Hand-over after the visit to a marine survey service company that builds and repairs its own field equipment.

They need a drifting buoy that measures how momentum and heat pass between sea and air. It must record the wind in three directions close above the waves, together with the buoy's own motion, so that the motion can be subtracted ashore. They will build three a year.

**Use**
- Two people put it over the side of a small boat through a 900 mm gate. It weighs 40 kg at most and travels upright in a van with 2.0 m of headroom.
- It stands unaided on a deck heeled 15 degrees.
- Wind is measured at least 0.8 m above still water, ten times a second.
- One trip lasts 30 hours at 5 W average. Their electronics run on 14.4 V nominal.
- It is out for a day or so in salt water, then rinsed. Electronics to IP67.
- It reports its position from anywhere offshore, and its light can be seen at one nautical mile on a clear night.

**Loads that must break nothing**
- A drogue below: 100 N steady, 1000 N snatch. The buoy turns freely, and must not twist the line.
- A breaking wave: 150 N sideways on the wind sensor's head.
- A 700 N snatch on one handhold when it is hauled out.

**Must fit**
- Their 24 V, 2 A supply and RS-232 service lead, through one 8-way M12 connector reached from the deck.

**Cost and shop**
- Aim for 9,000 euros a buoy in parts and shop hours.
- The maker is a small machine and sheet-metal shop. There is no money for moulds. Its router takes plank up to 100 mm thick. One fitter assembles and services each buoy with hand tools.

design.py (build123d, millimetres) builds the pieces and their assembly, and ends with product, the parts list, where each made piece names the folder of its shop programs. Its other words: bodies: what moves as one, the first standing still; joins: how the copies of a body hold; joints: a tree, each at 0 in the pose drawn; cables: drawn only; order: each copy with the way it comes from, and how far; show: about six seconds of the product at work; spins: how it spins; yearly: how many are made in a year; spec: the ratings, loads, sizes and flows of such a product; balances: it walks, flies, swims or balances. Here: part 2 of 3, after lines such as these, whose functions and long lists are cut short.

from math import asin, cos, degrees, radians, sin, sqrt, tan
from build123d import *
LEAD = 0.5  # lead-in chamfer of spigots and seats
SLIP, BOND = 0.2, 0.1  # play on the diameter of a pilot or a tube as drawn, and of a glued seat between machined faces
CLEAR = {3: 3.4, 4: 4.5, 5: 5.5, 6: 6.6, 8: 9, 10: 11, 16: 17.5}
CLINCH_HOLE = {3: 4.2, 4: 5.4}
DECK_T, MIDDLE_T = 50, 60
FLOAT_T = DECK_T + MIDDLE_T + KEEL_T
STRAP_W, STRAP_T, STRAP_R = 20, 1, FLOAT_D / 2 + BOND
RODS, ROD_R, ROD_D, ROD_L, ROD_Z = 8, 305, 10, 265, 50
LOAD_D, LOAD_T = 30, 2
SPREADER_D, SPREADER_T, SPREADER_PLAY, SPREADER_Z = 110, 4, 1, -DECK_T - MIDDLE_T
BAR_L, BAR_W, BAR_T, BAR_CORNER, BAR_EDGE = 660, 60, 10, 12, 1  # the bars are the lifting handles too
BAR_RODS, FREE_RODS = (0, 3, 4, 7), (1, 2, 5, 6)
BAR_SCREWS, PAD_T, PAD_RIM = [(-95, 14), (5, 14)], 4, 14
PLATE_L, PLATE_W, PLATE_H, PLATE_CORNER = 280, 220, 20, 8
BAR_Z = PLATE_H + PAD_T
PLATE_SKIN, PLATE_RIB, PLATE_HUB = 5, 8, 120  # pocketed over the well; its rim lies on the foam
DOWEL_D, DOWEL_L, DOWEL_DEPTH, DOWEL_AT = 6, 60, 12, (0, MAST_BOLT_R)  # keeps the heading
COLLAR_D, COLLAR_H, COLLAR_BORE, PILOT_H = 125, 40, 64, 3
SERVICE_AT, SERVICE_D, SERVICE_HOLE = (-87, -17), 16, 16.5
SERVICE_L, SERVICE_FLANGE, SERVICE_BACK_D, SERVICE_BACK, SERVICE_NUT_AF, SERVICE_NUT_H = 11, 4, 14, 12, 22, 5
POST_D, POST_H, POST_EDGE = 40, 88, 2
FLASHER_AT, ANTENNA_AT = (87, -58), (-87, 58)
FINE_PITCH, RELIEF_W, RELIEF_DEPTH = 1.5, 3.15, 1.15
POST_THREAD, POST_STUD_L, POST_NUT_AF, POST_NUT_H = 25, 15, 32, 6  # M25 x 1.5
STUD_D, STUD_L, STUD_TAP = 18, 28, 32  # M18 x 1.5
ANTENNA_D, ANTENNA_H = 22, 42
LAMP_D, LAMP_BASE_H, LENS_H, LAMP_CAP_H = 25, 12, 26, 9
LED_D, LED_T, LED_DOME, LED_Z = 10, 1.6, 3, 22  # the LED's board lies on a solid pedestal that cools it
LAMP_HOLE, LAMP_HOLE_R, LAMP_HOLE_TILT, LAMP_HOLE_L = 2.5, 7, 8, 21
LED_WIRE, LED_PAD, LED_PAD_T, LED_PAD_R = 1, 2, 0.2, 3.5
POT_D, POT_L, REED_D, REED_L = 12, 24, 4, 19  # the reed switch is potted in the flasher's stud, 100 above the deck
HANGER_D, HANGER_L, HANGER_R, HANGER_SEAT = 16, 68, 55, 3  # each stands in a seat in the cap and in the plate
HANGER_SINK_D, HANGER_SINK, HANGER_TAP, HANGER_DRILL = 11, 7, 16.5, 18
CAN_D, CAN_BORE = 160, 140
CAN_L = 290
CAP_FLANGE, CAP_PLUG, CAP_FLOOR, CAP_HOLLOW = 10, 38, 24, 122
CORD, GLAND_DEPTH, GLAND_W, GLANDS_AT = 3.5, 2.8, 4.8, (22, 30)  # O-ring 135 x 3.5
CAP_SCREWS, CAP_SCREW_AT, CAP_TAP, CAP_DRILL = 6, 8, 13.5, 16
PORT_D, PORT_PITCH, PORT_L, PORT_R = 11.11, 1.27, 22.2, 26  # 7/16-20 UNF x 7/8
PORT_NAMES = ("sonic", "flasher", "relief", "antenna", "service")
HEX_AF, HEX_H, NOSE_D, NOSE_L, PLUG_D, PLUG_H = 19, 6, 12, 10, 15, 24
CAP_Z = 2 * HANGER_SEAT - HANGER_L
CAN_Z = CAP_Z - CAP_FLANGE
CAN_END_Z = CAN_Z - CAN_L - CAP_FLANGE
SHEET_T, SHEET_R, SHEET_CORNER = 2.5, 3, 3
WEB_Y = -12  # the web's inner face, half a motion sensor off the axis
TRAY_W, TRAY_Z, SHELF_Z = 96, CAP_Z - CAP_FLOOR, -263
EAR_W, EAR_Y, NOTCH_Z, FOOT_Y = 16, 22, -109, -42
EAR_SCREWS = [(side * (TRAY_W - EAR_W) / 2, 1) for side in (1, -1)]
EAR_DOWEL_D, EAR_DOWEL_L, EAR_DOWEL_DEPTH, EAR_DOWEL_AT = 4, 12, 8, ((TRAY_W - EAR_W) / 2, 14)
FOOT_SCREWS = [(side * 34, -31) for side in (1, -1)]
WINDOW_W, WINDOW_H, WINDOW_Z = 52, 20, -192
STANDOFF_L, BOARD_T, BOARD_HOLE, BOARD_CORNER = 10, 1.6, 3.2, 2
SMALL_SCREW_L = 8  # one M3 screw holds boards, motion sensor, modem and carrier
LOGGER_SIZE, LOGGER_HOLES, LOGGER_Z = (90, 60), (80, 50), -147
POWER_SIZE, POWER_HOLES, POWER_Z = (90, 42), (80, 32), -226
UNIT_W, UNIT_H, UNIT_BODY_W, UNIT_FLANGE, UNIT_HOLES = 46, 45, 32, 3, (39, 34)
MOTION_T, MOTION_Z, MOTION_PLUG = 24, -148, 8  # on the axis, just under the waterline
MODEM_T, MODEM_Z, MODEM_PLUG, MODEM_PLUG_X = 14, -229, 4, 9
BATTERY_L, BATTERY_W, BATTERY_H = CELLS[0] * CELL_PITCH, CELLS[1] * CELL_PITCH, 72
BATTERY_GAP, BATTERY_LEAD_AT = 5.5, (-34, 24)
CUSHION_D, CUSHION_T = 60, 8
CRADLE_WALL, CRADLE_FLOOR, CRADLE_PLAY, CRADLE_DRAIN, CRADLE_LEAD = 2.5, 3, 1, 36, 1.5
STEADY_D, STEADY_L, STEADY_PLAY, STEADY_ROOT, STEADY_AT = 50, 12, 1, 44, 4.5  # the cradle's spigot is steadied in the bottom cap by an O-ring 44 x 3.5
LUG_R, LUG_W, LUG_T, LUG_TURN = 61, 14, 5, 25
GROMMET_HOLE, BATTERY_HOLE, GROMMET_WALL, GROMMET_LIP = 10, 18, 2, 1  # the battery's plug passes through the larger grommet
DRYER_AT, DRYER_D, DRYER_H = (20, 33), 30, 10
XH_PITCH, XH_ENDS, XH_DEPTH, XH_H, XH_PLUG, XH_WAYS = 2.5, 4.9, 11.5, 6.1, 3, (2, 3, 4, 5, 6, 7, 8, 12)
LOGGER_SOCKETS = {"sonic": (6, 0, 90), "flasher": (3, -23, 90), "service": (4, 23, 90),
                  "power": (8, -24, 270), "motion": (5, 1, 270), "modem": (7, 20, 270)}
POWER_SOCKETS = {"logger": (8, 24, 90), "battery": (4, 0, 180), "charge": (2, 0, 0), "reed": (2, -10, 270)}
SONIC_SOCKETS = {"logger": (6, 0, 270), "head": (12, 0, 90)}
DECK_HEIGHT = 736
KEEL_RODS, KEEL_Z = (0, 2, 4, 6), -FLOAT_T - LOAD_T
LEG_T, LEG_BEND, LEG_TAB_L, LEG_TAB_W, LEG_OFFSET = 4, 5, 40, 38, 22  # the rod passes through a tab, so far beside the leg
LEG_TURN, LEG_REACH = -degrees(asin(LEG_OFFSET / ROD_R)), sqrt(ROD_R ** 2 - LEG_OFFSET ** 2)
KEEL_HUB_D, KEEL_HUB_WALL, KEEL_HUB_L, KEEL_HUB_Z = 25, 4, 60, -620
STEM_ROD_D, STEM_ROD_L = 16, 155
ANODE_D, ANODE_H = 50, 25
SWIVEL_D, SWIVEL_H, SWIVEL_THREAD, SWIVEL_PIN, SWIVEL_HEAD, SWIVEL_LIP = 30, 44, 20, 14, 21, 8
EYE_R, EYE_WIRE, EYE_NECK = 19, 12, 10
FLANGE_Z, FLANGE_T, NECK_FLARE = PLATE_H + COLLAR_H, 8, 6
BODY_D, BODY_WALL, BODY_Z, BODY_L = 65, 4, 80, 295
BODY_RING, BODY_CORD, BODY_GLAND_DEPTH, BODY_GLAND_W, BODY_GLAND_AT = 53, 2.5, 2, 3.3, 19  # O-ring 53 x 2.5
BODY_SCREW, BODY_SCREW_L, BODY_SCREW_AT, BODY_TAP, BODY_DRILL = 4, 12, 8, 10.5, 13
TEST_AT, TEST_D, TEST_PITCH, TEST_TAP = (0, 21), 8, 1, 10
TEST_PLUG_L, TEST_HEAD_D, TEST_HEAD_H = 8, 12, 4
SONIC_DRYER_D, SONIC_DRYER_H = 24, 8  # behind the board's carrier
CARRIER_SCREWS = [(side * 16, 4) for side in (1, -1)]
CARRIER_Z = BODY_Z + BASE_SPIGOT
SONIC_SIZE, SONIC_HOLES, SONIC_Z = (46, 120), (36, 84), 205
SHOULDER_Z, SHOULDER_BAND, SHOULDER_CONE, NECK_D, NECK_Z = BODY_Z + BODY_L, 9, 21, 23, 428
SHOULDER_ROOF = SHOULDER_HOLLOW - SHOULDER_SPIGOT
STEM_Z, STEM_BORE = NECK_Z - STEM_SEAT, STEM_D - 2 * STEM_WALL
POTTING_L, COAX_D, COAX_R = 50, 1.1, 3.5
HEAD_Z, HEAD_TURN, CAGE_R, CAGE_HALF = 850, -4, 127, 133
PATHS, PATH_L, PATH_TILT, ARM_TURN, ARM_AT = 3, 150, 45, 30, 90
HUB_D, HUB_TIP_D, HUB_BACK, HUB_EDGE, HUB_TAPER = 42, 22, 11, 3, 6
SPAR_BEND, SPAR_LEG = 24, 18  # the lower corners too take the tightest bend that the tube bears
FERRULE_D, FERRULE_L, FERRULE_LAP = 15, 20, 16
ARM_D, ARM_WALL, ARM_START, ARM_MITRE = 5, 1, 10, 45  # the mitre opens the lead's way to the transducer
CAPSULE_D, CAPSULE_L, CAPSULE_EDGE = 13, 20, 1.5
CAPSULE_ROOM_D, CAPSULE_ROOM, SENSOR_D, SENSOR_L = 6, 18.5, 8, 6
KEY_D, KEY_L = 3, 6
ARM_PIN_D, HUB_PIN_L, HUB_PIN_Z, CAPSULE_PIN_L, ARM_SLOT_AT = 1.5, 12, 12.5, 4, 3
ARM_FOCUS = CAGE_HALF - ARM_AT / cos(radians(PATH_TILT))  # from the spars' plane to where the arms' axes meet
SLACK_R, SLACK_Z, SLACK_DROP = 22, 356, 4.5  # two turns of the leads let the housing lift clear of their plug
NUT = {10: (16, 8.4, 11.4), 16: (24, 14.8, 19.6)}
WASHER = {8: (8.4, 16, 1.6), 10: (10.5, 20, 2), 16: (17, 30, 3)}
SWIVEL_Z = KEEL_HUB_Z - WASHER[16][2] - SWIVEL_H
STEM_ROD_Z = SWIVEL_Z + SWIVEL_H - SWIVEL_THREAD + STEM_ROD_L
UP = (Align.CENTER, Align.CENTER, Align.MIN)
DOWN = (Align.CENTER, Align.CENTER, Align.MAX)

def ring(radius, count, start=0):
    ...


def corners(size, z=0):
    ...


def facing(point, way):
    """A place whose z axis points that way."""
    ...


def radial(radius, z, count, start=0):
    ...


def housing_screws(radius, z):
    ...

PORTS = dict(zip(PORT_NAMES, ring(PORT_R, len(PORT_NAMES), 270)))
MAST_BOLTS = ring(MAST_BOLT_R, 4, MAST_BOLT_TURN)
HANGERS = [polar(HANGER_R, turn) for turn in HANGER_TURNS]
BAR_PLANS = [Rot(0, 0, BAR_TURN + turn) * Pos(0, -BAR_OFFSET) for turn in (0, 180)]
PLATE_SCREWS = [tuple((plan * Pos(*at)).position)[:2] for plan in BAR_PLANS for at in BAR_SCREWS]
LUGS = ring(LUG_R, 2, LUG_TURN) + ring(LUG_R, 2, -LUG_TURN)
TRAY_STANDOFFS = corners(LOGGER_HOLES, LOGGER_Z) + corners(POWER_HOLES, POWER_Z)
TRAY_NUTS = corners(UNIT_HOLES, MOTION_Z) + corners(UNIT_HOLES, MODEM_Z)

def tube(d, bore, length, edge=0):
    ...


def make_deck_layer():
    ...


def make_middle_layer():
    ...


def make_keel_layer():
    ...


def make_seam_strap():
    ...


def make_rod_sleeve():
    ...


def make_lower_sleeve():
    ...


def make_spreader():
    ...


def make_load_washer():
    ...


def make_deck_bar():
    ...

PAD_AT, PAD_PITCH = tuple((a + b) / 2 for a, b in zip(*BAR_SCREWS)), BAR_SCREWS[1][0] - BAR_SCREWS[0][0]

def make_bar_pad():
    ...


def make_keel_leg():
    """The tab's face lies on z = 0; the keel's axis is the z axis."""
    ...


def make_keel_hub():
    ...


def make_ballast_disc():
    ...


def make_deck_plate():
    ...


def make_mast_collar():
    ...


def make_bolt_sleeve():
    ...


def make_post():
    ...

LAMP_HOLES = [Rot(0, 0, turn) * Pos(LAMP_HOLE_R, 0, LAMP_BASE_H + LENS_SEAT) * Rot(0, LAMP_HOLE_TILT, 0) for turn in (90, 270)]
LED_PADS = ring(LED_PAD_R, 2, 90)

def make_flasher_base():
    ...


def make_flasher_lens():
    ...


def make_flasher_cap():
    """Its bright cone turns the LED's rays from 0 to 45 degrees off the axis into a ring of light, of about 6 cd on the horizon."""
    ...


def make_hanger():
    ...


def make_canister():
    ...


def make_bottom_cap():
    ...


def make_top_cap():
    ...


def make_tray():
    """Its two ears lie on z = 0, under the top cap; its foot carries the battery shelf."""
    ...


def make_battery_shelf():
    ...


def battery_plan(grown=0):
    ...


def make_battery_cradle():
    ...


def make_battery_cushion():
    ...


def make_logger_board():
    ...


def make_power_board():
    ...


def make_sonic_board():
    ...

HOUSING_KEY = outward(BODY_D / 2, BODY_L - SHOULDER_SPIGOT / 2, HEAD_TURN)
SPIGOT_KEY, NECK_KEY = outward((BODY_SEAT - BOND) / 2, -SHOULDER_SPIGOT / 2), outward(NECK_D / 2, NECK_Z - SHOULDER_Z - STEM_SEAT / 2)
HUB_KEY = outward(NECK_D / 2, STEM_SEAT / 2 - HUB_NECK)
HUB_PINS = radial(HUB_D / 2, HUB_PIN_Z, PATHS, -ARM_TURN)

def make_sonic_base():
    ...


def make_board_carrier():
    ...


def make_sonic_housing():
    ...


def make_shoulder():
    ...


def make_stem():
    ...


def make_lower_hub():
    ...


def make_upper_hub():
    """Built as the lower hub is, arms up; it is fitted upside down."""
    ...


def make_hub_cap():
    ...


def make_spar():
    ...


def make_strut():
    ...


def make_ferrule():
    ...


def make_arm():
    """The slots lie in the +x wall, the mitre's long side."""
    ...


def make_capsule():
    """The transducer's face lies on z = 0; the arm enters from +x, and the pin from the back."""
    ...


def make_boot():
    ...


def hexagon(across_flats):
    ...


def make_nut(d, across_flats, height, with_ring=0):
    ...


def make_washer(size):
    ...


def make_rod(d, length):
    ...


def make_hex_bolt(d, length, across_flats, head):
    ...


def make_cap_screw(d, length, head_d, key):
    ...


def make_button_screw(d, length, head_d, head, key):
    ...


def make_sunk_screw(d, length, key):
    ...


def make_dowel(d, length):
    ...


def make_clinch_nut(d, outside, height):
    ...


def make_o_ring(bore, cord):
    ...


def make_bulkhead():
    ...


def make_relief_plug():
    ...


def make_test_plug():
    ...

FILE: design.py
def make_potting():
    """The resin as it sets in the shoulder, round the leads and the tip of the stem's pin; the leads fill their holes."""
    with BuildPart() as potting:
        with BuildSketch(Plane.XY.offset(SHOULDER_ROOF)):
            Circle(STEM_BORE / 2)
            with Locations(*ring(COAX_R, PATHS), *ring(COAX_R, PATHS, -ARM_TURN)):
                Circle(COAX_D / 2, mode=Mode.SUBTRACT)
        extrude(amount=POTTING_L)
        with Locations(NECK_KEY):
            Cylinder(KEY_D / 2, KEY_L, align=DOWN, mode=Mode.SUBTRACT)
    return potting.part


def make_plug(height):
    with BuildPart() as plug:
        Cylinder(PLUG_D / 2, height, align=UP)
        fillet(plug.edges().group_by(Axis.Z)[-1], 1.5)
        Cylinder(NOSE_D / 2, NOSE_L + 1, align=UP, mode=Mode.SUBTRACT)
    return plug.part


def make_service_socket():
    """Its flange bears on z = 0 from below."""
    with BuildPart() as socket:
        extrude(hexagon(HEX_AF), -SERVICE_FLANGE)
        Cylinder(SERVICE_BACK_D / 2, SERVICE_BACK, align=DOWN)
        Cylinder(SERVICE_D / 2, SERVICE_L, align=UP)
        Cylinder(NOSE_D / 2, SERVICE_L + NOSE_L, align=UP)
    return socket.part


def make_antenna():
    with BuildPart() as antenna:
        Cylinder(ANTENNA_D / 2, ANTENNA_H, align=UP)
        fillet(antenna.edges().group_by(Axis.Z)[-1], 4)
        add(make_rod(STUD_D, STUD_L))
    return antenna.part


def make_led():
    with BuildPart() as led:
        Cylinder(LED_DOME / 2, LED_T + 0.75 * LED_DOME, align=UP)
        fillet(led.edges().group_by(Axis.Z)[-1], 0.45 * LED_DOME)
        Cylinder(LED_D / 2, LED_T, align=UP)
        with Locations(*[(*at, LED_T) for at in LED_PADS]):
            Box(LED_PAD, LED_PAD, LED_PAD_T, align=UP)
    return led.part


def make_transducer():
    with BuildPart() as transducer:
        Cylinder(SENSOR_D / 2, SENSOR_L, align=UP)
    return transducer.part


def make_xh_socket(ways):
    """A side-entry header with its plug in; the mouth lies on y = 0 and faces +y."""
    width = (ways - 1) * XH_PITCH + XH_ENDS
    with BuildPart() as socket:
        Box(width, XH_DEPTH, XH_H, align=(Align.CENTER, Align.MAX, Align.MIN))
        with Locations((0, 0, XH_H / 2)):
            Box(width - 1, XH_PLUG, XH_H - 2, align=(Align.CENTER, Align.MIN, Align.CENTER))
    return socket.part


def flanged_unit(thickness, plugs, plug_l):
    with BuildPart() as unit:
        with BuildSketch():
            RectangleRounded(UNIT_W, UNIT_H, 2)
            with Locations(*corners(UNIT_HOLES)):
                Circle(CLEAR[3] / 2, mode=Mode.SUBTRACT)
        extrude(amount=UNIT_FLANGE)
        with BuildSketch():
            RectangleRounded(UNIT_BODY_W, UNIT_H, 2)
        extrude(amount=thickness)
        with Locations(*[facing((x, way * UNIT_H / 2, thickness / 2), (0, way, 0)) for x, way in plugs]):
            Cylinder(4, plug_l, align=UP)
    return unit.part


def make_motion_sensor():
    return flanged_unit(MOTION_T, [(0, -1)], MOTION_PLUG)


def make_modem():
    return flanged_unit(MODEM_T, [(MODEM_PLUG_X, 1), (-MODEM_PLUG_X, 1)], MODEM_PLUG)


def make_battery():
    with BuildPart() as pack:
        extrude(battery_plan(), BATTERY_H)
        fillet(pack.edges().group_by(Axis.Z)[0] + pack.edges().group_by(Axis.Z)[-1], 2)
    return pack.part


def make_reed_switch():
    with BuildPart() as switch:
        Cylinder(REED_D / 2, REED_L, align=DOWN)
    return switch.part


def make_grommet(hole):
    with BuildPart() as grommet:
        with Locations((0, 0, -GROMMET_LIP), (0, 0, SHEET_T)):
            Cylinder(hole / 2 + GROMMET_LIP, GROMMET_LIP, align=UP)
        Cylinder(hole / 2, SHEET_T, align=UP)
        Hole(hole / 2 - GROMMET_WALL)
    return grommet.part


def make_swivel_body():
    with BuildPart() as body:
        extrude(hexagon(SWIVEL_D), SWIVEL_H)
        with Locations((0, 0, SWIVEL_H)):
            Hole(STEM_ROD_D / 2, SWIVEL_THREAD + 3)
        Hole((SWIVEL_PIN + SLIP) / 2, SWIVEL_LIP)
        with Locations((0, 0, SWIVEL_LIP)):
            Cylinder((SWIVEL_HEAD + 1) / 2, SWIVEL_LIP + SLIP, align=UP, mode=Mode.SUBTRACT)
    return body.part


def make_swivel_eye():
    with BuildPart() as eye:
        with Locations(Pos(0, 0, -EYE_NECK - EYE_R) * Rot(90, 0, 0)):
            Torus(EYE_R, EYE_WIRE / 2)
        with Locations((0, 0, SWIVEL_LIP)):
            Cylinder(SWIVEL_PIN / 2, SWIVEL_LIP + EYE_NECK, align=DOWN)
            Cylinder(SWIVEL_HEAD / 2, SWIVEL_LIP, align=UP)
    return eye.part


# ---- Places ----

def deck(x=0, y=0, z=0):
    return Pos(x, y, DECK_HEIGHT + z)


def socket_place(size, socket):
    """Where a socket's mouth lies on its board."""
    _, along, way = socket
    return Rot(0, 0, way - 90) * Pos(-along, size[way % 180 == 90] / 2, BOARD_T)


FLIP, FRONT, BACK = Rot(180, 0, 0), Rot(90, 0, 0), Rot(0, 0, 180) * Rot(90, 0, 0)  # z turned down, to -y, to +y
ROD_AT = ring(ROD_R, RODS)
BARS = [deck(z=BAR_Z) * plan for plan in BAR_PLANS]
LEGS = [deck(z=KEEL_Z) * Rot(0, 0, 360 * k / RODS + LEG_TURN) for k in KEEL_RODS]
CAPS = [deck(z=CAP_Z), deck(z=CAN_END_Z) * FLIP]
POSTS = [deck(*at, PLATE_H) for at in (ANTENNA_AT, FLASHER_AT)]
LAMP = POSTS[1] * Pos(0, 0, POST_H)
LED, REED = LAMP * Pos(0, 0, LED_Z), LAMP * Pos((POT_D - REED_D - BOND) / 2, 0, POT_L - STUD_L)
BULKHEADS = {name: deck(*PORTS[name], CAP_Z) for name in PORT_NAMES if name != "relief"}
SERVICE, SONIC_SOCKET = deck(*SERVICE_AT, PLATE_H - PLATE_SKIN), deck(z=FLANGE_Z - PILOT_H) * FLIP
LOGGER, POWER = (deck(0, WEB_Y - STANDOFF_L, z) * FRONT for z in (LOGGER_Z, POWER_Z))
SONIC = deck(0, WEB_Y - SHEET_T + STANDOFF_L, SONIC_Z) * BACK
SONIC_DRYER = deck(0, WEB_Y - SHEET_T, SONIC_Z) * FRONT
MOTION, MODEM = (deck(0, WEB_Y, z) * BACK for z in (MOTION_Z, MODEM_Z))
BOARDS = {"Logger": (LOGGER, LOGGER_SIZE, LOGGER_HOLES, LOGGER_SOCKETS), "Power": (POWER, POWER_SIZE, POWER_HOLES, POWER_SOCKETS),
          "Sonic": (SONIC, SONIC_SIZE, SONIC_HOLES, SONIC_SOCKETS)}
SOCKETS = {(board, name): (socket[0], place * socket_place(size, socket)) for board, (place, size, _, sockets) in BOARDS.items() for name, socket in sockets.items()}
UNDER_SHELF_Z = SHELF_Z - SHEET_T
CRADLE_Z = UNDER_SHELF_Z - BATTERY_GAP - BATTERY_H - CRADLE_FLOOR
STEM_NUT_Z = KEEL_HUB_Z + KEEL_HUB_L + WASHER[16][2]
ANODE_Z = STEM_NUT_Z + NUT[16][1]
HOUSING, SHOULDER = deck(z=BODY_Z), deck(z=SHOULDER_Z) * Rot(0, 0, HEAD_TURN)
HEAD = deck(z=HEAD_Z) * Rot(0, 0, HEAD_TURN)
HUBS = [HEAD * Pos(0, 0, -CAGE_HALF), HEAD * Pos(0, 0, CAGE_HALF) * FLIP]
THIRDS = [Rot(0, 0, 360 * k / PATHS) for k in range(PATHS)]
LOWER_SPARS = [HEAD * third * Pos(0, 0, -CAGE_HALF) for third in THIRDS]
UPPER_SPARS = [HEAD * third * Pos(0, 0, CAGE_HALF) * FLIP for third in THIRDS]
STRUTS = [place * Pos(CAGE_R, 0, SPAR_BEND + SPAR_LEG) for place in LOWER_SPARS]
ARMS = [place * Rot(0, 0, -ARM_TURN) * Pos(0, 0, ARM_FOCUS) * Rot(0, PATH_TILT, 0) for place in LOWER_SPARS + UPPER_SPARS]
CAPSULES = [place * Pos(PATH_L / 2 - ARM_AT, 0, ARM_AT) * Rot(0, 90, 0) for place in ARMS]
KEYS = [HOUSING * HOUSING_KEY, SHOULDER * NECK_KEY, HUBS[0] * HUB_KEY]
ARM_PINS = [place * pin for place in HUBS for pin in HUB_PINS]


if __name__ == "__main__":
    sleeve, load_washer, strap, bar, pad = make_rod_sleeve(), make_load_washer(), make_seam_strap(), make_deck_bar(), make_bar_pad()
    tie_rod, nut_10, lock_nut_10, nylon_washer = make_rod(ROD_D, ROD_L), make_nut(10, *NUT[10][:2]), make_nut(10, *NUT[10]), make_washer(10)
    lower_sleeve, spreader, bar_screw, leg, washer_16 = make_lower_sleeve(), make_spreader(), make_sunk_screw(8, 30, 5), make_keel_leg(), make_washer(16)
    post, post_nut, hanger, hanger_screw = make_post(), make_nut(POST_THREAD, POST_NUT_AF, POST_NUT_H), make_hanger(), make_cap_screw(6, 90, 10, 5)
    cap_ring, cap_screw, bulkhead, straight_plug = make_o_ring(135, CORD), make_sunk_screw(5, 20, 3), make_bulkhead(), make_plug(PLUG_H)
    tray_screw, foot_screw, cradle_screw = make_cap_screw(5, 14, 8.5, 4), make_button_screw(4, 8, 7.6, 2.2, 2.5), make_cap_screw(4, 12, 7, 3)
    small_screw, housing_screw = make_cap_screw(3, SMALL_SCREW_L, 5.5, 2.5), make_sunk_screw(BODY_SCREW, BODY_SCREW_L, 2.5)
    standoff, clinch_3, clinch_4 = tube(CLINCH_HOLE[3], 3, STANDOFF_L), make_clinch_nut(3, 6.3, 1.5), make_clinch_nut(4, 7.9, 2)
    xh = {ways: make_xh_socket(ways) for ways in XH_WAYS}
    mast_bolt, mast_washer, bolt_sleeve = make_hex_bolt(8, 65, 13, 5.3), make_washer(8), make_bolt_sleeve()
    spar, strut, ferrule = make_spar(), make_strut(), make_ferrule()
    arm, capsule, transducer, boot = make_arm(), make_capsule(), make_transducer(), make_boot()
    key, hub_pin, capsule_pin = make_dowel(KEY_D, KEY_L), make_dowel(ARM_PIN_D, HUB_PIN_L), make_dowel(ARM_PIN_D, CAPSULE_PIN_L)

    assembly = Compound(children=[
        deck(z=-FLOAT_T) * make_keel_layer(),  # Keel layer-1
        deck(z=-DECK_T - MIDDLE_T) * make_middle_layer(),  # Middle layer-1
        deck(z=-DECK_T) * make_deck_layer(),  # Deck layer-1
        *[deck(z=-depth - STRAP_W / 2) * strap for depth in (DECK_T, DECK_T + MIDDLE_T)],  # Seam strap
        *[deck(*at, -FLOAT_T) * lower_sleeve for at in ROD_AT],  # Lower sleeve
        *[deck(*at, SPREADER_Z) * spreader for at in ROD_AT],  # Spreader
        *[deck(*at, SPREADER_Z + SPREADER_T) * sleeve for at in ROD_AT],  # Rod sleeve
        *[deck(*at, ROD_Z) * tie_rod for at in ROD_AT],  # Tie rod
        *[deck(*at, z) * load_washer for z in (0, KEEL_Z) for at in ROD_AT],  # Load washer
        *[deck(*ROD_AT[k], LOAD_T) * nut_10 for k in BAR_RODS],  # Nut M10
        *[deck(*ROD_AT[k], BAR_Z - WASHER[10][2]) * FLIP * nut_10 for k in BAR_RODS],  # Nut M10
        *[deck(*at, KEEL_Z - LEG_T * (k in KEEL_RODS)) * FLIP * lock_nut_10 for k, at in enumerate(ROD_AT)],  # Lock nut M10
        *[deck(*ROD_AT[k], BAR_Z + BAR_T + WASHER[10][2]) * lock_nut_10 for k in BAR_RODS],  # Lock nut M10
        *[deck(*ROD_AT[k], LOAD_T) * lock_nut_10 for k in FREE_RODS],  # Lock nut M10
        *[deck(*ROD_AT[k], z) * nylon_washer for z in (BAR_Z - WASHER[10][2], BAR_Z + BAR_T) for k in BAR_RODS],  # Nylon washer
        *[place * bar for place in BARS],  # Deck bar
        *[place * Pos(*PAD_AT, -PAD_T) * pad for place in BARS],  # Bar pad
        *[deck(*at, BAR_Z + BAR_T) * bar_screw for at in PLATE_SCREWS],  # Bar screw

        *[place * leg for place in LEGS],  # Keel leg
        deck(z=KEEL_HUB_Z) * make_keel_hub(),  # Keel hub-1
        deck(z=-DECK_HEIGHT) * make_ballast_disc(),  # Ballast disc-1
        deck(z=STEM_ROD_Z) * make_rod(STEM_ROD_D, STEM_ROD_L),  # Ballast stem-1
        *[deck(z=z) * washer_16 for z in (SWIVEL_Z + SWIVEL_H, KEEL_HUB_Z + KEEL_HUB_L, ANODE_Z + ANODE_H)],  # Washer M16
        deck(z=STEM_NUT_Z) * make_nut(16, *NUT[16][:2]),  # Nut M16-1
        deck(z=ANODE_Z) * tube(ANODE_D, WASHER[16][0], ANODE_H, 1),  # Anode-1
        deck(z=ANODE_Z + ANODE_H + WASHER[16][2]) * make_nut(16, *NUT[16]),  # Lock nut M16-1
        deck(z=SWIVEL_Z) * make_swivel_body(),  # Swivel body-1
        deck(z=SWIVEL_Z) * make_swivel_eye(),  # Swivel eye-1

        deck() * make_deck_plate(),  # Deck plate-1
        deck(*DOWEL_AT, PLATE_H - DOWEL_DEPTH) * make_dowel(DOWEL_D, DOWEL_L),  # Mast dowel-1
        *[place * post for place in POSTS],  # Post
        *[place * Pos(0, 0, -PLATE_SKIN) * FLIP * post_nut for place in POSTS],  # Post nut
        POSTS[0] * Pos(0, 0, POST_H) * make_antenna(),  # Antenna-1
        LAMP * make_flasher_base(),  # Flasher base-1
        LED * make_led(),  # LED-1
        REED * make_reed_switch(),  # Reed switch-1
        LAMP * Pos(0, 0, LAMP_BASE_H) * make_flasher_lens(),  # Flasher lens-1
        LAMP * Pos(0, 0, LAMP_BASE_H + LENS_H) * make_flasher_cap(),  # Flasher cap-1
        *[place * bulkhead for place in (*BULKHEADS.values(), SONIC_SOCKET)],  # Bulkhead connector
        *[place * Pos(0, 0, HEX_H) * straight_plug for place in (*BULKHEADS.values(), SONIC_SOCKET)],  # Straight plug
        SERVICE * make_service_socket(),  # Service socket-1
        SERVICE * Pos(0, 0, PLATE_SKIN) * make_nut(SERVICE_D, SERVICE_NUT_AF, SERVICE_NUT_H),  # Socket nut-1
        SERVICE * Pos(0, 0, SERVICE_L) * make_plug(NOSE_L + 3),  # Sealing cap-1
        *[deck(*at, CAP_Z - HANGER_SEAT) * hanger for at in HANGERS],  # Hanger
        *[deck(*at, PLATE_H - HANGER_SINK) * hanger_screw for at in HANGERS],  # Hanger screw

        CAPS[0] * make_top_cap(),  # Top cap-1
        CAPS[1] * make_bottom_cap(),  # Bottom cap-1
        deck(z=CAN_Z - CAN_L) * make_canister(),  # Canister-1
        *[place * Pos(0, 0, -CAP_FLANGE - at - GLAND_W / 2) * cap_ring for place in CAPS for at in GLANDS_AT],  # Cap O-ring
        *[deck() * place * cap_screw for z in (CAN_Z - CAP_SCREW_AT, CAN_Z - CAN_L + CAP_SCREW_AT) for place in radial(CAN_D / 2, z, CAP_SCREWS)],  # Cap screw
        deck(*PORTS["relief"], CAP_Z) * make_relief_plug(),  # Relief plug-1
        deck(z=TRAY_Z) * make_tray(),  # Tray-1
        deck(*EAR_DOWEL_AT, TRAY_Z + EAR_DOWEL_DEPTH - EAR_DOWEL_L) * make_dowel(EAR_DOWEL_D, EAR_DOWEL_L),  # Tray dowel-1
        *[deck(*at, TRAY_Z - SHEET_T) * FLIP * tray_screw for at in EAR_SCREWS],  # Tray screw
        *[deck(x, WEB_Y, z) * FRONT * standoff for x, z in TRAY_STANDOFFS],  # Standoff
        *[deck(x, WEB_Y - SHEET_T, z) * BACK * standoff for x, z in corners(SONIC_HOLES, SONIC_Z)],  # Standoff
        *[deck(x, WEB_Y - SHEET_T, z) * FRONT * clinch_3 for x, z in TRAY_NUTS],  # Clinch nut M3
        deck(0, WEB_Y, SONIC_Z) * BACK * clinch_3,  # Clinch nut M3-9
        *[deck(*at, SHELF_Z + SHEET_T) * clinch_4 for at in FOOT_SCREWS],  # Clinch nut M4
        *[deck(*at, SHELF_Z) * clinch_4 for at in LUGS],  # Clinch nut M4
        deck(*DRYER_AT, UNDER_SHELF_Z) * FLIP * clinch_4,  # Clinch nut M4-7
        LOGGER * make_logger_board(),  # Logger board-1
        POWER * make_power_board(),  # Power board-1
        SONIC * make_sonic_board(),  # Sonic board-1
        *[place * Pos(*at, BOARD_T) * small_screw for place, _, holes, _ in BOARDS.values() for at in corners(holes)],  # Board screw
        *[place * xh[2] for ways, place in SOCKETS.values() if ways == 2],  # Socket 2-way
        SOCKETS["Logger", "flasher"][1] * xh[3],  # Socket 3-way-1
        *[place * xh[4] for ways, place in SOCKETS.values() if ways == 4],  # Socket 4-way
        SOCKETS["Logger", "motion"][1] * xh[5],  # Socket 5-way-1
        *[place * xh[6] for ways, place in SOCKETS.values() if ways == 6],  # Socket 6-way
        SOCKETS["Logger", "modem"][1] * xh[7],  # Socket 7-way-1
        *[place * xh[8] for ways, place in SOCKETS.values() if ways == 8],  # Socket 8-way
        SOCKETS["Sonic", "head"][1] * xh[12],  # Socket 12-way-1
        MOTION * make_motion_sensor(),  # Motion sensor-1
        MODEM * make_modem(),  # Modem-1
        *[place * Pos(*at, UNIT_FLANGE) * small_screw for place in (MOTION, MODEM) for at in corners(UNIT_HOLES)],  # Unit screw
        *[deck(*at, CARRIER_Z + SHEET_T) * small_screw for at in CARRIER_SCREWS],  # Unit screw
        deck(z=UNDER_SHELF_Z) * make_battery_shelf(),  # Battery shelf-1
        *[deck(*at, UNDER_SHELF_Z) * FLIP * foot_screw for at in FOOT_SCREWS],  # Shelf screw
        deck(*BATTERY_LEAD_AT, UNDER_SHELF_Z) * make_grommet(BATTERY_HOLE),  # Battery grommet-1
        deck(*DRYER_AT, SHELF_Z) * tube(DRYER_D, CLEAR[4], DRYER_H, LEAD),  # Desiccant-1
        deck(*DRYER_AT, SHELF_Z + DRYER_H) * make_cap_screw(4, 16, 7, 3),  # Desiccant screw-1
        deck(z=UNDER_SHELF_Z - CUSHION_T) * make_battery_cushion(),  # Battery cushion-1
        deck(z=UNDER_SHELF_Z - BATTERY_GAP - BATTERY_H) * make_battery(),  # Battery-1
        deck(z=UNDER_SHELF_Z) * make_battery_cradle(),  # Battery cradle-1
        *[deck(*at, UNDER_SHELF_Z - LUG_T) * FLIP * cradle_screw for at in LUGS],  # Cradle screw
        deck(z=CRADLE_Z - STEADY_AT - GLAND_W / 2) * make_o_ring(STEADY_ROOT, CORD),  # Cradle O-ring-1

        deck(z=PLATE_H) * make_mast_collar(),  # Mast collar-1
        *[deck(*at, PLATE_H) * bolt_sleeve for at in MAST_BOLTS],  # Bolt sleeve
        deck(z=FLANGE_Z) * make_sonic_base(),  # Sonic base-1
        *[deck(*at, FLANGE_Z + FLANGE_T) * mast_washer for at in MAST_BOLTS],  # Mast washer
        *[deck(*at, FLANGE_Z + FLANGE_T + WASHER[8][2]) * mast_bolt for at in MAST_BOLTS],  # Mast bolt
        deck(z=BODY_Z + BODY_GLAND_AT + BODY_GLAND_W / 2) * make_o_ring(BODY_RING, BODY_CORD),  # Housing O-ring-1
        deck(*TEST_AT, FLANGE_Z - PILOT_H) * FLIP * make_test_plug(),  # Test plug-1
        deck(z=CARRIER_Z) * make_board_carrier(),  # Board carrier-1
        deck(z=CARRIER_Z) * make_grommet(GROMMET_HOLE),  # Grommet-1
        SONIC_DRYER * tube(SONIC_DRYER_D, CLEAR[3], SONIC_DRYER_H, LEAD),  # Sonic desiccant-1
        SONIC_DRYER * Pos(0, 0, SONIC_DRYER_H) * make_cap_screw(3, 12, 5.5, 2.5),  # Sonic desiccant screw-1
        HOUSING * make_sonic_housing(),  # Sonic housing-1
        *[deck() * place * housing_screw for place in housing_screws(BODY_D / 2, BODY_Z)],  # Housing screw
        SHOULDER * make_shoulder(),  # Shoulder-1
        deck(z=STEM_Z) * Rot(0, 0, HEAD_TURN) * make_stem(),  # Stem-1
        *[place * FLIP * key for place in KEYS],  # Key pin
        SHOULDER * make_potting(),  # Potting-1
        HUBS[0] * make_lower_hub(),  # Lower hub-1
        HUBS[1] * make_upper_hub(),  # Upper hub-1
        HUBS[1] * Pos(0, 0, -HUB_BACK) * make_hub_cap(),  # Hub cap-1
        *[place * spar for place in LOWER_SPARS + UPPER_SPARS],  # Spar
        *[place * strut for place in STRUTS],  # Strut
        *[place * Pos(0, 0, -FERRULE_LAP) * ferrule for place in STRUTS],  # Ferrule
        *[place * Pos(0, 0, ARM_START) * arm for place in ARMS],  # Arm
        *[place * capsule for place in CAPSULES],  # Capsule
        *[place * FLIP * hub_pin for place in ARM_PINS],  # Hub pin
        *[place * Pos(0, 0, CAPSULE_L) * FLIP * capsule_pin for place in CAPSULES],  # Capsule pin
        *[place * boot for place in CAPSULES],  # Boot
        *[place * transducer for place in CAPSULES],  # Transducer
    ])


# ---- Product ----

def made(name, material, finish, **more):
    return {name: {"folder": name.lower().replace(" ", "_"), "material": material, "finish": finish, **more}}


def stainless(name):
    return {"bought": name, "material": "stainless steel 316", "finish": "stainless steel"}


def thread(male, d, pitch, start, end):
    return {"male": male, "d": d, "pitch": pitch, "from": [0, 0, start], "to": [0, 0, end]}


def copies(name, first, last):
    return [f"{name}-{k}" for k in range(first, last + 1)]


def spot(place, x=0, y=0, z=0):
    return (place * Pos(x, y, z)).position

def put(names, way=None, travel=30, **more):
    step = {"put": [names] if isinstance(names, str) else names, **more}
    return {**step, "from": list(way), "travel": travel} if way else step


def axis_of(place, x=0, y=0, z=1):
    return tuple(spot(place, x, y, z) - place.position)


def cable(d, *points, bend=None, finish="black rubber"):
    """A lead through the corners given, each rounded to the bend radius."""
    points = [Vector(p[0], p[1], p[2] + DECK_HEIGHT) if isinstance(p, tuple) else p for p in points]
    ways = [(b - a).normalized() for a, b in zip(points, points[1:])]
    through = [(points[0], ways[0])]
    for corner, before, after in zip(points[1:], ways, ways[1:]):
        setback = (bend or 3.6 * d) * tan(radians(before.get_angle(after)) / 2)
        through += [(corner - before * setback, before), (corner + after * setback, after)]
    through.append((points[-1], ways[-1]))
    return {"d": d, "finish": finish, "through": [["hull", list(at), list(way)] for at, way in through]}


def plug(board, name, out=0, across=0):
    """Where a lead leaves its plug, or a point so far in front of it."""
    return spot(SOCKETS[board, name][1], across, XH_PLUG + out, XH_H / 2)


def deck_lead(d, start, name, *loop):
    """Down from the deck, round a slack loop in the well, and into its plug from above."""
    end = spot(BULKHEADS[name], z=HEX_H + PLUG_H)
    return cable(d, start, (start.X, start.Y, loop[0][2]), *loop, (end.X, end.Y, loop[-1][2]), end, bend=3.1 * d)


def tail(name, z=CAP_Z - PORT_L, across=0):
    return (PORTS[name][0] + across, PORTS[name][1], z)


def transducer_lead(k):
    """Down the arm and the stem; the upper three pass through a spar, a strut and a spar on the way."""
    arm_way = [spot(CAPSULES[k], z=SENSOR_L), spot(ARMS[k], z=ARM_AT)]
    if k < PATHS:
        way, turn = [spot(ARMS[k], z=COAX_R / sin(radians(PATH_TILT)))], LOWER_SPARS[k] * Rot(0, 0, -ARM_TURN)
        down = spot(turn, COAX_R)
    else:
        upper, lower = UPPER_SPARS[k - PATHS], LOWER_SPARS[k - PATHS]
        down = spot(lower, COAX_R)
        way = [spot(ARMS[k], z=6), spot(upper, COAX_R), spot(upper, CAGE_R - SPAR_BEND)]
        way += [spot(upper, CAGE_R - SPAR_BEND * (1 - sin(radians(a))), 0, SPAR_BEND * (1 - cos(radians(a)))) for a in (22.5, 45, 67.5, 90)]
        way += [spot(lower, CAGE_R - SPAR_BEND * (1 - sin(radians(a))), 0, SPAR_BEND * (1 - cos(radians(a)))) for a in (90, 67.5, 45, 22.5, 0)]
        way += [down]
    # The board pairs channel n with n + 3, and each upper transducer faces the lower one a third of a turn back
    channel = k if k < PATHS else PATHS + (k - 1) % PATHS
    across = (PATHS - channel - 0.5) * 2 * XH_PITCH
    slack = [(x, y, SLACK_Z - SLACK_DROP * n - 1.4 * k) for n, (x, y) in enumerate(ring(SLACK_R, 6) * 2)]
    return cable(COAX_D, *arm_way, *way, (down.X, down.Y, SHOULDER_Z - 3), *slack, plug("Sonic", "head", 12, across), plug("Sonic", "head", 0, across), finish="grey plastic")


def led_wire(hole, pad):
    """From the potting in the stud, up its hole and over the board's edge to its pad."""
    top = LED_Z + LED_T + LED_PAD_T + LED_WIRE / 2
    rise = (top - hole.position.Z) / cos(radians(LAMP_HOLE_TILT))
    return cable(LED_WIRE, spot(LAMP, z=-STUD_L), spot(LAMP * hole, z=-LAMP_HOLE_L - 6), spot(LAMP * hole, z=rise), spot(LAMP, *pad, top), bend=3.1 * LED_WIRE, finish="white plastic")


def battery_lead(d, side, finish):
    """Plus, minus and thermistor pass side by side through the shelf's grommet, and round the tray's flange."""
    x, y, across = BATTERY_LEAD_AT[0], BATTERY_LEAD_AT[1] + 1.8 * side, (side + 0.5) * XH_PITCH
    turn = plug("Power", "battery", 11, across)
    return cable(d, (x, y, UNDER_SHELF_Z - BATTERY_GAP), (x, y, POWER_Z - 18), (turn.X, y - 10, turn.Z - DECK_HEIGHT), turn, plug("Power", "battery", 0, across), finish=finish)


ALU, SHEET, STEEL, ACETAL, LAMINATE = "aluminium 6061-T6", "aluminium 5052-H32", "stainless steel 316", "acetal (POM)", "phenolic laminate"
ORANGE, SATIN, DARK = "#f2a070 plastic", "anodised aluminium", "#2c3852 paint"
ABOVE, BELOW, AHEAD, BEHIND = (0, 0, 1), (0, 0, -1), (0, -1, 0), (0, 1, 0)
PORT_THREAD, NOSE_THREAD = thread(True, PORT_D, PORT_PITCH, 0, -PORT_L), thread(False, NOSE_D, 1, 0, NOSE_L + 1)
SOCKET_COPY = {key: f"Socket {ways}-way-{sum(other == ways for other, _ in list(SOCKETS.values())[:k + 1])}" for k, (key, (ways, _)) in enumerate(SOCKETS.items())}
OUTWARD = [axis_of(place, 1, 0, 0) for place in LOWER_SPARS]
LOOP_TOP, LOOP_LOW, REED_X = -16, -38, plug("Power", "reed").X
COIL = [(i * PORT_R, j * PORT_R, 11 - 2.5 * n) for n, (i, j) in enumerate([(0, 1), *[(-1, 1), (-1, -1), (1, -1), (1, 1)], (-1, 1), (-1, -1)])]


def board_group(board):
    sockets = [name for (owner, _), name in SOCKET_COPY.items() if owner == board]
    return {"group": f"{board} board".lower(), "steps": [put(f"{board} board-1"), put(sockets, axis_of(BOARDS[board][0]), 10)]}


product = {
    "name": "Drifting air-sea flux buoy",
    "yearly": 3,
    "pieces": {
        **made("Keel layer", "foam", ORANGE), **made("Middle layer", "foam", ORANGE), **made("Deck layer", "foam", ORANGE),
        **made("Seam strap", "PET", "#f0bca4 plastic"), **made("Rod sleeve", "PVC", "grey plastic"),
        **made("Lower sleeve", "PVC", "grey plastic"), **made("Spreader", LAMINATE, "brown plastic"),
        **made("Load washer", STEEL, "stainless steel"), **made("Deck bar", ALU, SATIN), **made("Bar pad", LAMINATE, "black plastic"),
        **made("Keel leg", STEEL, "stainless steel"), **made("Keel hub", STEEL, "stainless steel"), **made("Ballast disc", STEEL, "stainless steel"),
        **made("Deck plate", ALU, SATIN), **made("Mast collar", ACETAL, "white plastic"), **made("Bolt sleeve", ALU, SATIN),
        **made("Post", ACETAL, "#2a74d0 plastic", threads=[thread(False, STUD_D, FINE_PITCH, POST_H, POST_H - STUD_TAP), thread(True, POST_THREAD, FINE_PITCH, -RELIEF_W, -POST_STUD_L)]),
        **made("Flasher base", ALU, "black paint", threads=[thread(True, STUD_D, FINE_PITCH, -RELIEF_W, -STUD_L)]),
        **made("Flasher lens", "acrylic", "#e8a020 translucent plastic"), **made("Flasher cap", ALU, "black paint"),
        **made("Hanger", ALU, SATIN), **made("Canister", "PVC", "grey plastic"),
        **made("Top cap", ACETAL, "black plastic"), **made("Bottom cap", ACETAL, "black plastic"),
        **made("Tray", SHEET, "aluminium"), **made("Battery shelf", SHEET, "aluminium"), **made("Board carrier", SHEET, "aluminium"),
        **made("Battery cradle", "PA12", "white plastic"), **made("Battery cushion", "foam", "dark grey plastic"),
        **made("Logger board", "FR4", "green plastic"), **made("Power board", "FR4", "green plastic"), **made("Sonic board", "FR4", "green plastic"),
        **made("Sonic base", ALU, SATIN), **made("Sonic housing", ALU, SATIN), **made("Shoulder", ALU, SATIN), **made("Stem", ALU, DARK),
        **made("Lower hub", ALU, SATIN), **made("Upper hub", ALU, SATIN), **made("Hub cap", ALU, SATIN),
        **made("Spar", ALU, SATIN), **made("Strut", ALU, DARK), **made("Ferrule", ALU, SATIN),
        **made("Arm", ALU, SATIN), **made("Capsule", ALU, SATIN), **made("Boot", "rubber CR", "black rubber"),
        "Tie rod": stainless(f"ROD M10x{ROD_L}"), "Nut M10": stainless("ISO4032 M10"), "Lock nut M10": stainless("ISO7040 M10"),
        "Nylon washer": {"bought": "NYLON M10"}, "Bar screw": stainless("ISO10642 M8x30"),
        "Ballast stem": stainless(f"ROD M16x{STEM_ROD_L}"), "Washer M16": stainless("ISO7089 M16"),
        "Nut M16": stainless("ISO4032 M16"), "Lock nut M16": stainless("ISO7040 M16"),
        "Anode": {"bought": "zinc disc anode 50 x 25 for M16", "material": "zinc", "finish": "zinc", "grams": 310},
        "Swivel body": {**stainless("swivel eye nut M16, 10 kN"), "grams": 200, "threads": [thread(False, STEM_ROD_D, 2, SWIVEL_H, SWIVEL_H - SWIVEL_THREAD - 3)]},
        "Swivel eye": {**stainless("swivel eye nut M16, 10 kN"), "grams": 145},
        "Mast dowel": stainless("ISO2338 6x60"), "Tray dowel": {**stainless("half-length grooved pin 4 x 12, ISO 8745"), "grams": 1.2},
        "Key pin": stainless(f"ISO2338 {KEY_D}x{KEY_L}"), "Hub pin": stainless(f"ISO2338 {ARM_PIN_D}x{HUB_PIN_L}"), "Capsule pin": stainless(f"ISO2338 {ARM_PIN_D}x{CAPSULE_PIN_L}"),
        "Post nut": {"bought": "polyamide lock nut M25 x 1.5", "material": "PA6-GF30", "finish": "black plastic", "grams": 3,
                     "threads": [thread(False, POST_THREAD, FINE_PITCH, 0, POST_NUT_H)]},
        "Mast bolt": stainless("ISO4017 M8x65"), "Mast washer": stainless("ISO7089 M8"), "Hanger screw": stainless("ISO4762 M6x90"),
        "Cap screw": stainless("ISO10642 M5x20"), "Housing screw": stainless(f"ISO10642 M{BODY_SCREW}x{BODY_SCREW_L}"), "Tray screw": stainless("ISO4762 M5x14"),
        "Board screw": stainless(f"ISO4762 M3x{SMALL_SCREW_L}"), "Unit screw": stainless(f"ISO4762 M3x{SMALL_SCREW_L}"), "Shelf screw": stainless("ISO7380 M4x8"),
        "Cradle screw": stainless("ISO4762 M4x12"), "Desiccant screw": stainless("ISO4762 M4x16"), "Sonic desiccant screw": stainless("ISO4762 M3x12"),
        "Standoff": stainless("STANDOFF M3x10"), "Clinch nut M3": stainless("CLINCH M3"), "Clinch nut M4": stainless("CLINCH M4"),
        "Cap O-ring": {"bought": "ORING 135x3.5", "material": "rubber NBR"}, "Housing O-ring": {"bought": f"ORING {BODY_RING}x{BODY_CORD}", "material": "rubber NBR"},
        "Cradle O-ring": {"bought": f"ORING {STEADY_ROOT}x{CORD}", "material": "rubber NBR"},
        "Battery grommet": {"bought": "grommet 14 for an 18 hole", "material": "rubber EPDM", "finish": "black rubber", "grams": 1.2},
        "Grommet": {"bought": "grommet 6 for a 10 hole", "material": "rubber EPDM", "finish": "black rubber", "grams": 1},
        # The antenna's connector and plug are the coaxial ones of the series
        "Bulkhead connector": {**stainless("keyed 8-way underwater bulkhead connector 7/16-20 with face seal, 5 A"), "grams": 30,
                               "threads": [PORT_THREAD, thread(True, NOSE_D, 1, HEX_H, HEX_H + NOSE_L)]},
        "Straight plug": {"bought": "keyed underwater plug with M12 locking sleeve, 5 A", "material": "PA6", "finish": "black plastic", "grams": 10, "threads": [NOSE_THREAD]},
        "Sealing cap": {"bought": "M12 connector sealing cap", "material": "PA6", "finish": "dark grey plastic", "grams": 3, "threads": [NOSE_THREAD]},
        "Service socket": {**stainless("keyed 8-way rear-mounting M12 socket, M16 x 1.5, IP68, 5 A, with moulded lead"), "grams": 30,
                           "threads": [thread(True, SERVICE_D, FINE_PITCH, 0, SERVICE_L), thread(True, NOSE_D, 1, SERVICE_L, SERVICE_L + NOSE_L)]},
        "Socket nut": {**stainless("lock nut M16 x 1.5"), "grams": 8, "threads": [thread(False, SERVICE_D, FINE_PITCH, 0, SERVICE_NUT_H)]},
        "Relief plug": {**stainless("pressure relief and vacuum test plug 7/16-20 with face seal"), "grams": 28, "threads": [PORT_THREAD]},
        "Test plug": {**stainless("hexagon socket screw plug M8 x 1 with captive NBR face seal"), "grams": 6, "threads": [thread(True, TEST_D, TEST_PITCH, 0, -TEST_PLUG_L)]},
        "Potting": {"bought": "two-part non-sag polyurethane potting resin, 6 ml", "material": "TPU", "finish": "black plastic", "grams": 6},
        "Antenna": {"bought": "Iridium and GNSS helix antenna, M18 stud, IP67, with moulded lead", "material": "PC", "finish": "black plastic", "grams": 25,
                    "threads": [thread(True, STUD_D, FINE_PITCH, 0, -STUD_L)]},
        "LED": {"bought": "amber power LED 1 W, 70 lm at 350 mA, on a 10 mm metal-core board", "material": ALU, "finish": "clear", "grams": 0.5},
        "Transducer": {"bought": "sealed ultrasonic transducer 200 kHz, 8 x 6", "material": "PBT-GF30", "finish": "black plastic", "grams": 2},
        "Motion sensor": {"bought": "nine-axis inertial sensor unit, 100 Hz, 5 V 0.6 W", "material": ALU, "finish": "red paint", "grams": 47},
        "Modem": {"bought": "Iridium SBD modem with GNSS receiver, 5 V 1 W", "material": ALU, "finish": "aluminium", "grams": 40},
        "Battery": {"bought": "Li-ion battery pack 4S5P 14.4 V 17.5 Ah with protection board and 10k thermistor", "material": "PVC", "finish": "blue plastic", "grams": 1050},
        "Reed switch": {"bought": "cylindrical reed switch 4 x 19, 10 to 15 AT, 0.5 A", "material": "PBT-GF30", "finish": "black plastic", "grams": 0.5},
        "Desiccant": {"bought": "silica gel cartridge 30 x 10", "material": "PC", "finish": "white plastic", "grams": 7},
        "Sonic desiccant": {"bought": "silica gel cartridge 24 x 8", "material": "PC", "finish": "white plastic", "grams": 3.5},
        **{f"Socket {ways}-way": {"bought": f"JST XH {ways}-way side-entry connector with plug, 3 A", "material": "PA6", "finish": "white plastic", "grams": 0.3 * ways} for ways in XH_WAYS},
    },
    "bodies": {"hull": [], "eye": ["Swivel eye-1"]},
    # Dry screws in metal are set with medium thread locker, and those in acetal carry a nylon patch
    # Outside, stainless threads, heads and seats in aluminium are bedded in PTFE barrier paste, which keeps salt water from between the metals
    # The six housing screws have the paste under their heads only: medium thread locker fills, seals and locks their threads, at 2 N m
    "joins": [
        ["Middle layer-1", "Keel layer-1", "glue"], ["Deck layer-1", "Middle layer-1", "glue"],
        *[[name, "Middle layer-1", "glue"] for name in copies("Rod sleeve", 1, RODS) + copies("Seam strap", 1, 2)],
        *[[name, "Keel layer-1", "glue"] for name in copies("Lower sleeve", 1, RODS) + copies("Spreader", 1, RODS)],
        # TIG fillets of 3 on both sides of each leg, laid in a jig
        *[[name, other, "weld"] for name in copies("Keel leg", 1, 4) for other in ("Keel hub-1", "Ballast disc-1")],
        ["Mast dowel-1", "Deck plate-1", "glue"],
        # The pin's three grooves stand 0.25 over its size and bite into the acetal; it is drawn plain
        ["Tray dowel-1", "Top cap-1", "press"],
        # Heat-conducting epoxy holds the LED, and pots the reed switch and the lead's soldered ends in the base's bore
        ["LED-1", "Flasher base-1", "glue"], ["Reed switch-1", "Flasher base-1", "glue"], ["Flasher lens-1", "Flasher base-1", "glue"], ["Flasher cap-1", "Flasher lens-1", "glue"],
        *[[name, "Tray-1", "press"] for name in copies("Standoff", 1, 8) + copies("Clinch nut M3", 1, 8) + copies("Clinch nut M4", 1, 2)],
        *[[name, "Battery shelf-1", "press"] for name in copies("Clinch nut M4", 3, 7)],
        *[[name, "Board carrier-1", "press"] for name in copies("Standoff", 9, 12) + ["Clinch nut M3-9"]],
        *[[name, f"{board} board-1", "solder"] for (board, _), name in SOCKET_COPY.items()],
        ["Battery cushion-1", "Battery shelf-1", "glue"],
        # The head is pinned, and bonded with epoxy; the paths' lengths and the last half degree of heading are calibrated afterwards
        ["Shoulder-1", "Sonic housing-1", "glue"], ["Stem-1", "Shoulder-1", "glue"], ["Lower hub-1", "Stem-1", "glue"], ["Hub cap-1", "Upper hub-1", "glue"],
        ["Key pin-1", "Sonic housing-1", "glue"], ["Key pin-2", "Shoulder-1", "glue"], ["Key pin-3", "Lower hub-1", "glue"],
        *[[f"{piece}-{k}", "Lower hub-1" if k <= PATHS else "Upper hub-1", "glue"] for k in range(1, 7) for piece in ("Spar", "Arm", "Hub pin")],
        *[[f"{piece}-{k}", f"Spar-{k + above}", "glue"] for k in (1, 2, 3) for piece, above in (("Strut", 0), ("Strut", PATHS), ("Ferrule", 0))],
        # The epoxy also fills the back of each capsule, 6 deep, over its pin and the mouth of its arm
        *[[f"{piece}-{k}", f"Capsule-{k}", "glue"] for k in range(1, 7) for piece in ("Arm", "Capsule pin")],
        # The head is tested under vacuum first; then the resin is injected from below, with the head upside down
        ["Potting-1", "Shoulder-1", "glue"], ["Potting-1", "Stem-1", "glue"],
        # Boots are bedded in soft polyurethane sealant, so that a transducer can be cut out and changed
        *[[f"Boot-{k}", f"{piece}-{k}", "glue"] for k in range(1, 7) for piece in ("Capsule", "Transducer")],
    ],
    # No axis is driven. The swivel lets the buoy yaw without twisting a drogue line.
    "joints": [{"name": "swivel", "type": "hinge", "on": "hull", "moves": "eye", "at": list(spot(deck(z=SWIVEL_Z))), "axis": [0, 0, 1]}],
    # Supply rails
    #   24 V ashore: any 2 A supply on the service socket, 2 A fuse; feeds only the power board's charger, 1.5 A to 16.73 V, from 0 to 40 C, 13 h for a flat pack
    #   14.4 V: the battery, 3 A fuse, switched on the power board; 0.35 A with everything on, 1 A at most; feeds the 12 V regulator and the 5 V converter
    #   12 V: regulator on the power board, limited to 0.2 A and shut by the logger; feeds only the anemometer, whose own regulator makes 5 V, 0.06 A
    #   5 V: step-down converter on the power board, 1.5 A at most; feeds modem, flasher, the 3.3 V regulator and, through the logger's switch, the motion sensor
    #   3.3 V: regulator on the logger board, 0.1 A; feeds controller, card, clock, RS-422 port and console
    #   At 14 V, 38 h after the start, the logger shuts both sensors: the last quarter of the charge keeps modem and flasher going for 40 h at 1.5 W
    # Each part, its driver or input, and its lead
    #   six transducers: multiplexers and ultrasonic front end on the sonic board, by one micro-coaxial lead each, whose contacts go into their plug after threading
    #   battery: plus, minus and thermistor leads to the power board, in one plug; the charger reads the thermistor
    #   anemometer: the logger's RS-422 port, by six cores through two bulkhead connectors and the service loop
    #   motion sensor and modem: two serial ports of the logger, by four cores each; antenna: the modem, by coaxial lead
    #   flasher LED: a MOSFET on the logger, 0.34 A for 0.5 s in every 5, by two cores; service socket: the logger's clamped RS-232 console and the charger's input
    #   reed switch: the power board's latch, by the flasher lead's other two cores. A magnet held to the top of the flasher's post starts the buoy, which then
    #     stays on through any reset; after a second, long touch the logger closes its files and trips the latch
    # Like plugs in the canister do no harm if swapped: the console's clamps bear the battery's 16.8 V, and the reed input's diodes block the charger's 24 V
    # Each lead in the well has a loop that lets its plug be mated while plate or anemometer is held 150 above its seat
    "cables": [
        *[transducer_lead(k) for k in range(2 * PATHS)],
        cable(3, spot(SONIC_SOCKET, z=-PORT_L), (0, 0, CARRIER_Z + 8), plug("Sonic", "logger", 6), plug("Sonic", "logger")),
        deck_lead(4, spot(SONIC_SOCKET, z=HEX_H + PLUG_H), "sonic", *COIL),
        deck_lead(4, spot(LAMP, z=-STUD_L), "flasher", (100, -20, LOOP_LOW), (100, 70, LOOP_LOW), (68, 70, -28), (68, 0, LOOP_TOP)),
        deck_lead(3, spot(POSTS[0], z=POST_H - STUD_L), "antenna", (-50, 79, LOOP_LOW), (50, 79, LOOP_LOW), (50, 55, -28), (-5, 55, LOOP_TOP)),
        deck_lead(4, spot(SERVICE, z=-SERVICE_BACK), "service", (-72, -72, LOOP_LOW), (-103, -72, LOOP_LOW), (-103, 32, -26), (-68, 32, -20), (-68, -6, LOOP_TOP)),
        # The flasher's lead parts in the potting: one pair to the LED, one to the reed switch
        *[led_wire(hole, pad) for hole, pad in zip(LAMP_HOLES, LED_PADS)], cable(2, spot(LAMP, z=-STUD_L), spot(REED, z=-REED_L)),
        cable(3, tail("sonic"), tail("sonic", TRAY_Z - 4), plug("Logger", "sonic", 6), plug("Logger", "sonic")),
        cable(2, tail("flasher", across=2), tail("flasher", TRAY_Z - 5, 2), plug("Logger", "flasher", 8), plug("Logger", "flasher")),
        cable(2, tail("service", across=2), tail("service", TRAY_Z - 5, 2), plug("Logger", "service", 8), plug("Logger", "service")),
        cable(2.5, tail("service", across=-2), tail("service", TRAY_Z - 8, -2), (-28, -42, NOTCH_Z + 6), (-28, -42, LOGGER_Z + 5), (57, -30, WINDOW_Z - 5), plug("Power", "charge", 11), plug("Power", "charge"), finish="red plastic"),
        cable(2, tail("antenna"), tail("antenna", WINDOW_Z + 17), spot(MODEM, MODEM_PLUG_X, UNIT_H / 2 + MODEM_PLUG + 10, MODEM_T / 2), spot(MODEM, MODEM_PLUG_X, UNIT_H / 2 + MODEM_PLUG, MODEM_T / 2)),
        cable(2.5, plug("Logger", "motion"), plug("Logger", "motion", 12), (0, 0, WINDOW_Z), spot(MOTION, 0, -UNIT_H / 2 - MOTION_PLUG, MOTION_T / 2)),
        cable(2.5, plug("Logger", "modem"), plug("Logger", "modem", 12), (MODEM_PLUG_X, WEB_Y + MODEM_T / 2, WINDOW_Z), spot(MODEM, -MODEM_PLUG_X, UNIT_H / 2 + MODEM_PLUG, MODEM_T / 2)),
        cable(3, plug("Logger", "power"), plug("Logger", "power", 4.5), plug("Power", "logger", 4.5), plug("Power", "logger")),
        battery_lead(1.7, 1, "red plastic"), battery_lead(1.7, 0, "black rubber"), battery_lead(1.2, -1, "white plastic"),
        cable(1.6, tail("flasher", across=-2), tail("flasher", TRAY_Z - 10, -2), (20, -48, NOTCH_Z + 6), (REED_X, -48, POWER_Z), (REED_X, -48, SHELF_Z + 7), plug("Power", "reed", 6), plug("Power", "reed")),
    ],
    "order": [
        put("Keel layer-1"), put(copies("Lower sleeve", 1, RODS), ABOVE, 90), put(copies("Spreader", 1, RODS), ABOVE),
        put("Middle layer-1", ABOVE), put("Deck layer-1", ABOVE), put(copies("Rod sleeve", 1, RODS), ABOVE, 120),
        put("Seam strap-2", ABOVE, 130), put("Seam strap-1", ABOVE, 70),
        put(copies("Tie rod", 1, RODS), ABOVE, 230), put(copies("Load washer", 1, 8), ABOVE, 60), put(copies("Nut M10", 1, 4) + copies("Lock nut M10", 13, 16), ABOVE, 60),
        put(copies("Load washer", 9, 16), BELOW),
        {"group": "keel", "steps": [
            put("Ballast disc-1"), put(copies("Keel leg", 1, 4), ABOVE), put("Keel hub-1", ABOVE, 70),
            {"group": "swivel", "steps": [put(["Swivel body-1", "Swivel eye-1"]), put("Ballast stem-1", ABOVE), put("Washer M16-1", ABOVE, 140)]},
            put("@swivel", BELOW, 150), put("Washer M16-2", ABOVE, 80), put("Nut M16-1", ABOVE, 80),
            put("Anode-1", ABOVE, 60), put("Washer M16-3", ABOVE), put("Lock nut M16-1", ABOVE)]},
        put("@keel", BELOW, 40), put(copies("Lock nut M10", 1, 8), BELOW),

        board_group("Logger"), board_group("Power"), board_group("Sonic"),
        {"group": "tray", "steps": [
            put("Tray-1"), put(copies("Standoff", 1, 8), BEHIND, 15), put(copies("Clinch nut M3", 1, 8), AHEAD, 10), put(copies("Clinch nut M4", 1, 2), ABOVE, 10)]},
        {"group": "shelf", "steps": [
            put("Battery shelf-1"), put(copies("Clinch nut M4", 3, 6), ABOVE, 10), put("Clinch nut M4-7", BELOW, 10),
            put("Battery grommet-1", ABOVE, 10), put("Desiccant-1", ABOVE), put("Desiccant screw-1", ABOVE), put("Battery cushion-1", BELOW)]},
        {"group": "bottom cap", "steps": [put("Bottom cap-1"), put("Cap O-ring-3", ABOVE), put("Cap O-ring-4", ABOVE)]},
        {"group": "flasher", "steps": [put("Flasher base-1"), put("LED-1", ABOVE), put("Reed switch-1", BELOW), put("Flasher lens-1", ABOVE), put("Flasher cap-1", ABOVE)]},
        # Antenna and flasher go in plug first, and their leads turn freely with them
        {"group": "deck", "steps": [
            put("Deck plate-1"), put("Mast dowel-1", ABOVE), put("Service socket-1", BELOW), put("Socket nut-1", ABOVE), put("Sealing cap-1", ABOVE),
            put(copies("Bar pad", 1, 2), ABOVE), put(copies("Deck bar", 1, 2), ABOVE), put(copies("Bar screw", 1, 4), ABOVE),
            put(copies("Post", 1, 2), ABOVE), put(copies("Post nut", 1, 2), BELOW), put("Antenna-1", ABOVE), put("@flasher", ABOVE)]},
        {"group": "core", "steps": [
            put("Top cap-1"), put("Cap O-ring-1", BELOW), put("Cap O-ring-2", BELOW),
            *[put(name, ABOVE) for name in (*copies("Bulkhead connector", 1, 4), "Relief plug-1")],
            put("Tray dowel-1", BELOW), put("@tray", BELOW, 40), put(copies("Tray screw", 1, 2), BELOW, 15),
            put(["Motion sensor-1", "Modem-1"], BEHIND, 70), put(copies("Unit screw", 1, 8), BEHIND),
            put("@logger board", AHEAD, 60), put("@power board", AHEAD, 60), put(copies("Board screw", 1, 8), AHEAD),
            put("@shelf", BELOW), put(copies("Shelf screw", 1, 2), BELOW), put("Battery-1", BELOW), put("Battery cradle-1", BELOW, 90), put(copies("Cradle screw", 1, 4), BELOW),
            put("Cradle O-ring-1", BELOW), put("Canister-1", BELOW, 290), put("@bottom cap", BELOW, 50),
            *[put(f"Cap screw-{k + 1}", (*way, 0)) for k, way in enumerate(ring(1, CAP_SCREWS) * 2)],
            put(copies("Straight plug", 1, 4), ABOVE), put(copies("Hanger", 1, 4), ABOVE), put("@deck", ABOVE, 150), put(copies("Hanger screw", 1, 4), ABOVE, 100)]},
        # The nuts under the bars are set so that the plate just lies on the foam; the core is lowered and lifted by its bars
        put(copies("Nut M10", 5, 8), ABOVE, 40), put(copies("Nylon washer", 1, 4), ABOVE), put("@core", ABOVE, 390),
        put(copies("Nylon washer", 5, 8), ABOVE), put(copies("Lock nut M10", 9, 12), ABOVE), put("Mast collar-1", ABOVE, 60),
        put(copies("Bolt sleeve", 1, 4), ABOVE, 50),

        *[{"group": f"arm {k + 1}", "steps": [put(f"Capsule-{k + 1}"), put(f"Capsule pin-{k + 1}", axis_of(CAPSULES[k]), 10), put(f"Arm-{k + 1}", axis_of(ARMS[k], z=-1), 10),
                                              *[put(f"{piece}-{k + 1}", axis_of(CAPSULES[k], z=-1), 10) for piece in ("Boot", "Transducer")]]}
          for k in range(2 * PATHS)],
        *[{"group": f"frame {k}", "steps": [put(f"Spar-{k}"), put(f"Ferrule-{k}", ABOVE), put(f"Strut-{k}", ABOVE), put(f"Spar-{k + PATHS}", ABOVE)]} for k in (1, 2, 3)],
